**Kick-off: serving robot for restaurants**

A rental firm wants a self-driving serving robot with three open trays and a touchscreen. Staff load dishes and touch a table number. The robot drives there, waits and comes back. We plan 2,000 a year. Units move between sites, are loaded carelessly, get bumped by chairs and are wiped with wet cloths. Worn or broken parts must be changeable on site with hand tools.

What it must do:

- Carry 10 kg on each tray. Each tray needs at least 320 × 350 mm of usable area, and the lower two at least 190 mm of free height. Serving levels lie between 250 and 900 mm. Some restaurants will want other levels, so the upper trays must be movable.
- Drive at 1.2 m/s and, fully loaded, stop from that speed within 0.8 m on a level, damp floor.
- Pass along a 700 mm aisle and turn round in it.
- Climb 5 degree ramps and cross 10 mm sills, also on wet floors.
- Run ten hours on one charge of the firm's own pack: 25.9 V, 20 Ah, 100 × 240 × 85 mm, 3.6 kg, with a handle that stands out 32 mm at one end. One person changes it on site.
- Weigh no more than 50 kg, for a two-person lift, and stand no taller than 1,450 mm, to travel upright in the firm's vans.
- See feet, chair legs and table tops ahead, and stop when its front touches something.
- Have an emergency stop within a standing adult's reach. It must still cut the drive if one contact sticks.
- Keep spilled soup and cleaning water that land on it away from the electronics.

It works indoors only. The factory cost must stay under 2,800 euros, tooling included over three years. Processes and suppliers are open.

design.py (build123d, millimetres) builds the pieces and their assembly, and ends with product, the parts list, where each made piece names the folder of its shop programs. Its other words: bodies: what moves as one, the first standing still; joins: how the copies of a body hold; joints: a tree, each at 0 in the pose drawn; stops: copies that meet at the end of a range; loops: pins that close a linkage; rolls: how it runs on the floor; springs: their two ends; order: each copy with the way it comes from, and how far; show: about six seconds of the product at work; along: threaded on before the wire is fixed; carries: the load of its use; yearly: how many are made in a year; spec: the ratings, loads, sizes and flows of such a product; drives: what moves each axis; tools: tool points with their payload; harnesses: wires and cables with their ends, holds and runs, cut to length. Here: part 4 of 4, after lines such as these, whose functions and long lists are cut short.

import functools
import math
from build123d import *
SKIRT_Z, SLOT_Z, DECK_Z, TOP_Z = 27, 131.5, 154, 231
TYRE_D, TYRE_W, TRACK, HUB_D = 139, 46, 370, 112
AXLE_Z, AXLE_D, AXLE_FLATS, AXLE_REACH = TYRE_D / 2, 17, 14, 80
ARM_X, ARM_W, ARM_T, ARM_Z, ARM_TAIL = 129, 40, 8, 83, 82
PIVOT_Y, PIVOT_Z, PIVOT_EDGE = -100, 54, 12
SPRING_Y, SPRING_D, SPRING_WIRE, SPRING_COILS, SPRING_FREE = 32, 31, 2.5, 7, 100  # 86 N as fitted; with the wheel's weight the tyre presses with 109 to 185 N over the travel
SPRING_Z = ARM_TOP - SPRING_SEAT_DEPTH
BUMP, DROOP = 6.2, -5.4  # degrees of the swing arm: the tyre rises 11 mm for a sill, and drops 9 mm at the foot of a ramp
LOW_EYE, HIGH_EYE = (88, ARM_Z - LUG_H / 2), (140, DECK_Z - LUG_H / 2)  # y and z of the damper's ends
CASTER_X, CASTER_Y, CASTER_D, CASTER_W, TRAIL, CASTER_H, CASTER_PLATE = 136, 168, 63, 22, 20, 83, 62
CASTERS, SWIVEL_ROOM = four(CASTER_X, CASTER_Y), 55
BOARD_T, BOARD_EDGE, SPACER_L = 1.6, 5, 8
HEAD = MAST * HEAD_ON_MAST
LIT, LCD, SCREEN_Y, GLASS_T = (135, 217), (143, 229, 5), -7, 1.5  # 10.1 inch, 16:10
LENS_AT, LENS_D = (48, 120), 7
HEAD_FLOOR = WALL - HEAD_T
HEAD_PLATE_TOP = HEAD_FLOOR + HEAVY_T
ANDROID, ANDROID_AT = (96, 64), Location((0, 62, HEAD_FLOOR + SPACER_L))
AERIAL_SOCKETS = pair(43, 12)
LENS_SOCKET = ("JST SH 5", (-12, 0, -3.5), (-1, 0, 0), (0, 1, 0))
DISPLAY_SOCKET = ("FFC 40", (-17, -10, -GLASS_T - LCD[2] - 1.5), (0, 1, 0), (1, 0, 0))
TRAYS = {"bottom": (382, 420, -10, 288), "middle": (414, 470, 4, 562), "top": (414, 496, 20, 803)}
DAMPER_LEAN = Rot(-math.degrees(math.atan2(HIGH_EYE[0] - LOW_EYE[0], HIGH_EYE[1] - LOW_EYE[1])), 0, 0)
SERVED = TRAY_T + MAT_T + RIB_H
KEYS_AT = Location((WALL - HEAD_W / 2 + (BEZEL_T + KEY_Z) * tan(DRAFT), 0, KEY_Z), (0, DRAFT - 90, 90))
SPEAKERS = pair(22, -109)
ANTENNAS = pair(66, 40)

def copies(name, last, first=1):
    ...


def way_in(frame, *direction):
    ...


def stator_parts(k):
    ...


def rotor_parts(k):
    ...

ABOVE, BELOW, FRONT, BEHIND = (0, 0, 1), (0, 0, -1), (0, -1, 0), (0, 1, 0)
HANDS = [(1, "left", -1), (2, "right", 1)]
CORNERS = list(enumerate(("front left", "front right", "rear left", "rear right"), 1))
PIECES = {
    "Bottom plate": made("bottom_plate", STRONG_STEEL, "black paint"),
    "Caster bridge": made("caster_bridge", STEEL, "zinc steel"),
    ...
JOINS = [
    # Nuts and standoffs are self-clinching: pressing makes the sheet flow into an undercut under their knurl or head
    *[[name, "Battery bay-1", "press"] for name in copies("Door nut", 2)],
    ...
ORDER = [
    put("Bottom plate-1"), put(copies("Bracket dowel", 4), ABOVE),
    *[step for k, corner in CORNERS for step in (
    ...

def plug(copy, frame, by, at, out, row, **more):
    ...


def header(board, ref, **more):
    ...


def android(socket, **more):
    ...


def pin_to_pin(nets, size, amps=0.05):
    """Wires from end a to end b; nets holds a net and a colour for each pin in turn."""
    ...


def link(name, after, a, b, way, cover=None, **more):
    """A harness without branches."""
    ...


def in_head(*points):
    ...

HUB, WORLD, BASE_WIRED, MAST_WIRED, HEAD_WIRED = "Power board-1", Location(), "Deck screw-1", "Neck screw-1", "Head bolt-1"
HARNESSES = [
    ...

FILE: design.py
    *[harness for k, hand, s in HANDS for harness in (
        link(f"Speaker lead {hand}", HEAD_WIRED, plug(f"Speaker-{k}", HEAD * Pos(*SPEAKERS[k - 1], HEAD_PLATE_TOP), "lead", (s * 10, 10, 8), (0, 1, 0), (1, 0, 0), pitch=1.5),
             header("Head board-1", f"J{6 - k}", keyed=("red housing", "white housing")[k - 1]), [95 - 10 * s, *in_head((s * 31, -65, -31), (16 + s * 12, -40, -16))], "twisted",
             wires=pin_to_pin("{0}P red, {0}N black".format("RL"[k - 1]), "AWG26", 0.5)),
        link(f"Antenna lead {hand}", HEAD_WIRED, plug(f"Antenna-{k}", HEAD * Pos(*ANTENNAS[k - 1], HEAD_FLOOR), "lead", (0, 5, 0.5), (0, 1, 0.5), (1, 0, 0)),
             plug("Android module-1", HEAD * ANDROID_AT, "U.FL", (*AERIAL_SOCKETS[k - 1], BOARD_T + 1.2), ABOVE, (0, 1, 0), exit=way_in(HEAD, s, 0, 0)), [45],
             cables=[{"kind": "coax", "d": 1.13, "from": "a", "to": "b"}]))],
    link("Display ribbon", HEAD_WIRED, android("display"), plug("Display panel-1", HEAD, *DISPLAY_SOCKET), [170, *in_head((-17, 108, -26), (-17, 118, -17), (-17, 100, -9))],
         cables=[{"kind": "FFC 40-way 0.5 pitch", "from": "a", "to": "b"}]),
    link("Lens lead", HEAD_WIRED, android("camera"), plug("Head camera-1", HEAD * Pos(*LENS_AT, -GLASS_T - 2), *LENS_SOCKET), [105, *in_head((30, 108, -30), (20, 126, -22), (8, 118, -12))], "twisted",
         wires=pin_to_pin("+5V red, D- white, D+ green, GND black, GND grey", "AWG30", 0.1)),
    link("Key lead", HEAD_WIRED, android("keys"), plug("Key strip-1", HEAD * KEYS_AT, "lead", (0, 0, -3), BELOW, (1, 0, 0), pitch=1), [110, *in_head((-70, 45, -22), (-58, 10, -16))], "bonded",
         wires=pin_to_pin("WAKE white, VOLUME grey, GND black", "AWG30", 0.01)),
]

product = {
    "name": "Three-tray restaurant serving robot",
    "yearly": 2000,
    "pieces": PIECES,
    "bodies": {
        "chassis": ["Bottom plate-1"],
        **{f"{hand} arm": [*(f"{name}-{k}" for name in ("Swing arm", "Axle clamp", "Axle cap", "Bump stop", "Damper lug", "Damper screw", "Damper nut")), *stator_parts(k), f"Droop screw-{k + 2}",
                           *(copy for name, n in (("Pivot bush", 2), ("Arm screw", 2), ("Lug screw", 2), ("Clamp screw", 4)) for copy in copies(name, n * k)[-n:])]
           for k, hand, s in HANDS},
        **{f"{hand} wheel": rotor_parts(k) for k, hand, s in HANDS},
        **{f"{hand} damper {part}": [f"Damper {part}-{k}"] for k, hand, s in HANDS for part in ("body", "rod")},
        **{f"{corner} fork": [f"Caster fork-{k}"] for k, corner in CORNERS},
        **{f"{corner} roller": [f"Caster wheel-{k}"] for k, corner in CORNERS},
    },
    "joins": JOINS,
    "joints": [
        *[{"name": f"{hand} suspension", "type": "hinge", "on": "chassis", "moves": f"{hand} arm", "at": [s * ARM_X, PIVOT_Y, PIVOT_Z], "axis": [1, 0, 0], "range": [DROOP, BUMP]}
          for k, hand, s in HANDS],
        *[{"name": f"{hand} wheel", "type": "hinge", "on": f"{hand} arm", "moves": f"{hand} wheel", "at": [s * TRACK / 2, 0, AXLE_Z], "axis": [1, 0, 0]} for k, hand, s in HANDS],
        # A damper only follows its arm: it swings some 17 degrees and strokes 27 mm
        *[{"name": f"{hand} damper eye", "type": "hinge", "on": "chassis", "moves": f"{hand} damper body", "at": [s * ARM_X, *HIGH_EYE], "axis": [1, 0, 0]} for k, hand, s in HANDS],
        *[{"name": f"{hand} damper stroke", "type": "slide", "on": f"{hand} damper body", "moves": f"{hand} damper rod", "at": [s * ARM_X, *LOW_EYE], "axis": way_in(DAMPER_LEAN, *ABOVE)}
          for k, hand, s in HANDS],
        *[{"name": f"{corner} swivel", "type": "hinge", "on": "chassis", "moves": f"{corner} fork", "at": [*CASTERS[k - 1], CASTER_H - 8.5], "axis": [0, 0, 1]}
          for k, corner in CORNERS],
        *[{"name": f"{corner} roller", "type": "hinge", "on": f"{corner} fork", "moves": f"{corner} roller", "at": [CASTERS[k - 1][0], CASTERS[k - 1][1] + TRAIL, CASTER_D / 2], "axis": [1, 0, 0]}
          for k, corner in CORNERS],
    ],
    "loops": [{"between": [f"{hand} damper rod", f"{hand} arm"], "at": [s * ARM_X, *LOW_EYE], "axis": [1, 0, 0]} for k, hand, s in HANDS],
    "stops": [stop for k, hand, s in HANDS for stop in (
        {"joint": f"{hand} suspension", "at": BUMP, "between": [f"Bump stop-{k}", f"Deck stop-{k}"]},
        {"joint": f"{hand} suspension", "at": DROOP, "between": [f"Swing arm-{k}", f"Droop stop-{k}"]})],
    "springs": [{"copy": f"Spring-{k}", "from": [f"{hand} arm", [s * ARM_X, SPRING_Y, SPRING_Z]], "to": ["chassis", [s * ARM_X, SPRING_Y, DECK_Z]]} for k, hand, s in HANDS],
    "drives": [{"joint": f"{hand} wheel", "by": [f"Motor stator-{k}", f"Motor rotor-{k}"], "rated": 3, "peak": 9, "speed": 990} for k, hand, s in HANDS],  # 1.2 m/s
    "rolls": {"along": [0, -1, 0], "wheels": [[f"{hand} wheel", f"Tyre-{k}"] for k, hand, s in HANDS] + [[f"{corner} roller", f"Caster wheel-{k}"] for k, corner in CORNERS]},
    "tools": [{"on": f"{level.title()} tray-1", "at": [0, y, z + SERVED], "payload_kg": 10} for level, (w, d, y, z) in TRAYS.items()],
    "carries": [{"on": [f"{level.title()} tray-1"], "newtons": 100} for level in TRAYS],
    "order": ORDER,
    "harnesses": HARNESSES,
    "show": [
        {"light": True, "seconds": 0.5},
        {"move": {"roll": 900}, "seconds": 2.5},
        {"light": True, "seconds": 0.8},
        {"move": {"roll": 820, **{f"{corner} swivel": 180 for k, corner in CORNERS}}, "seconds": 0.8},
        {"move": {"roll": 0}, "seconds": 2.2},
    ],
    "spec": {"grams": 40000, "size": [None, None, 1278], "volts": 25.9, "run_hours": 10},
}
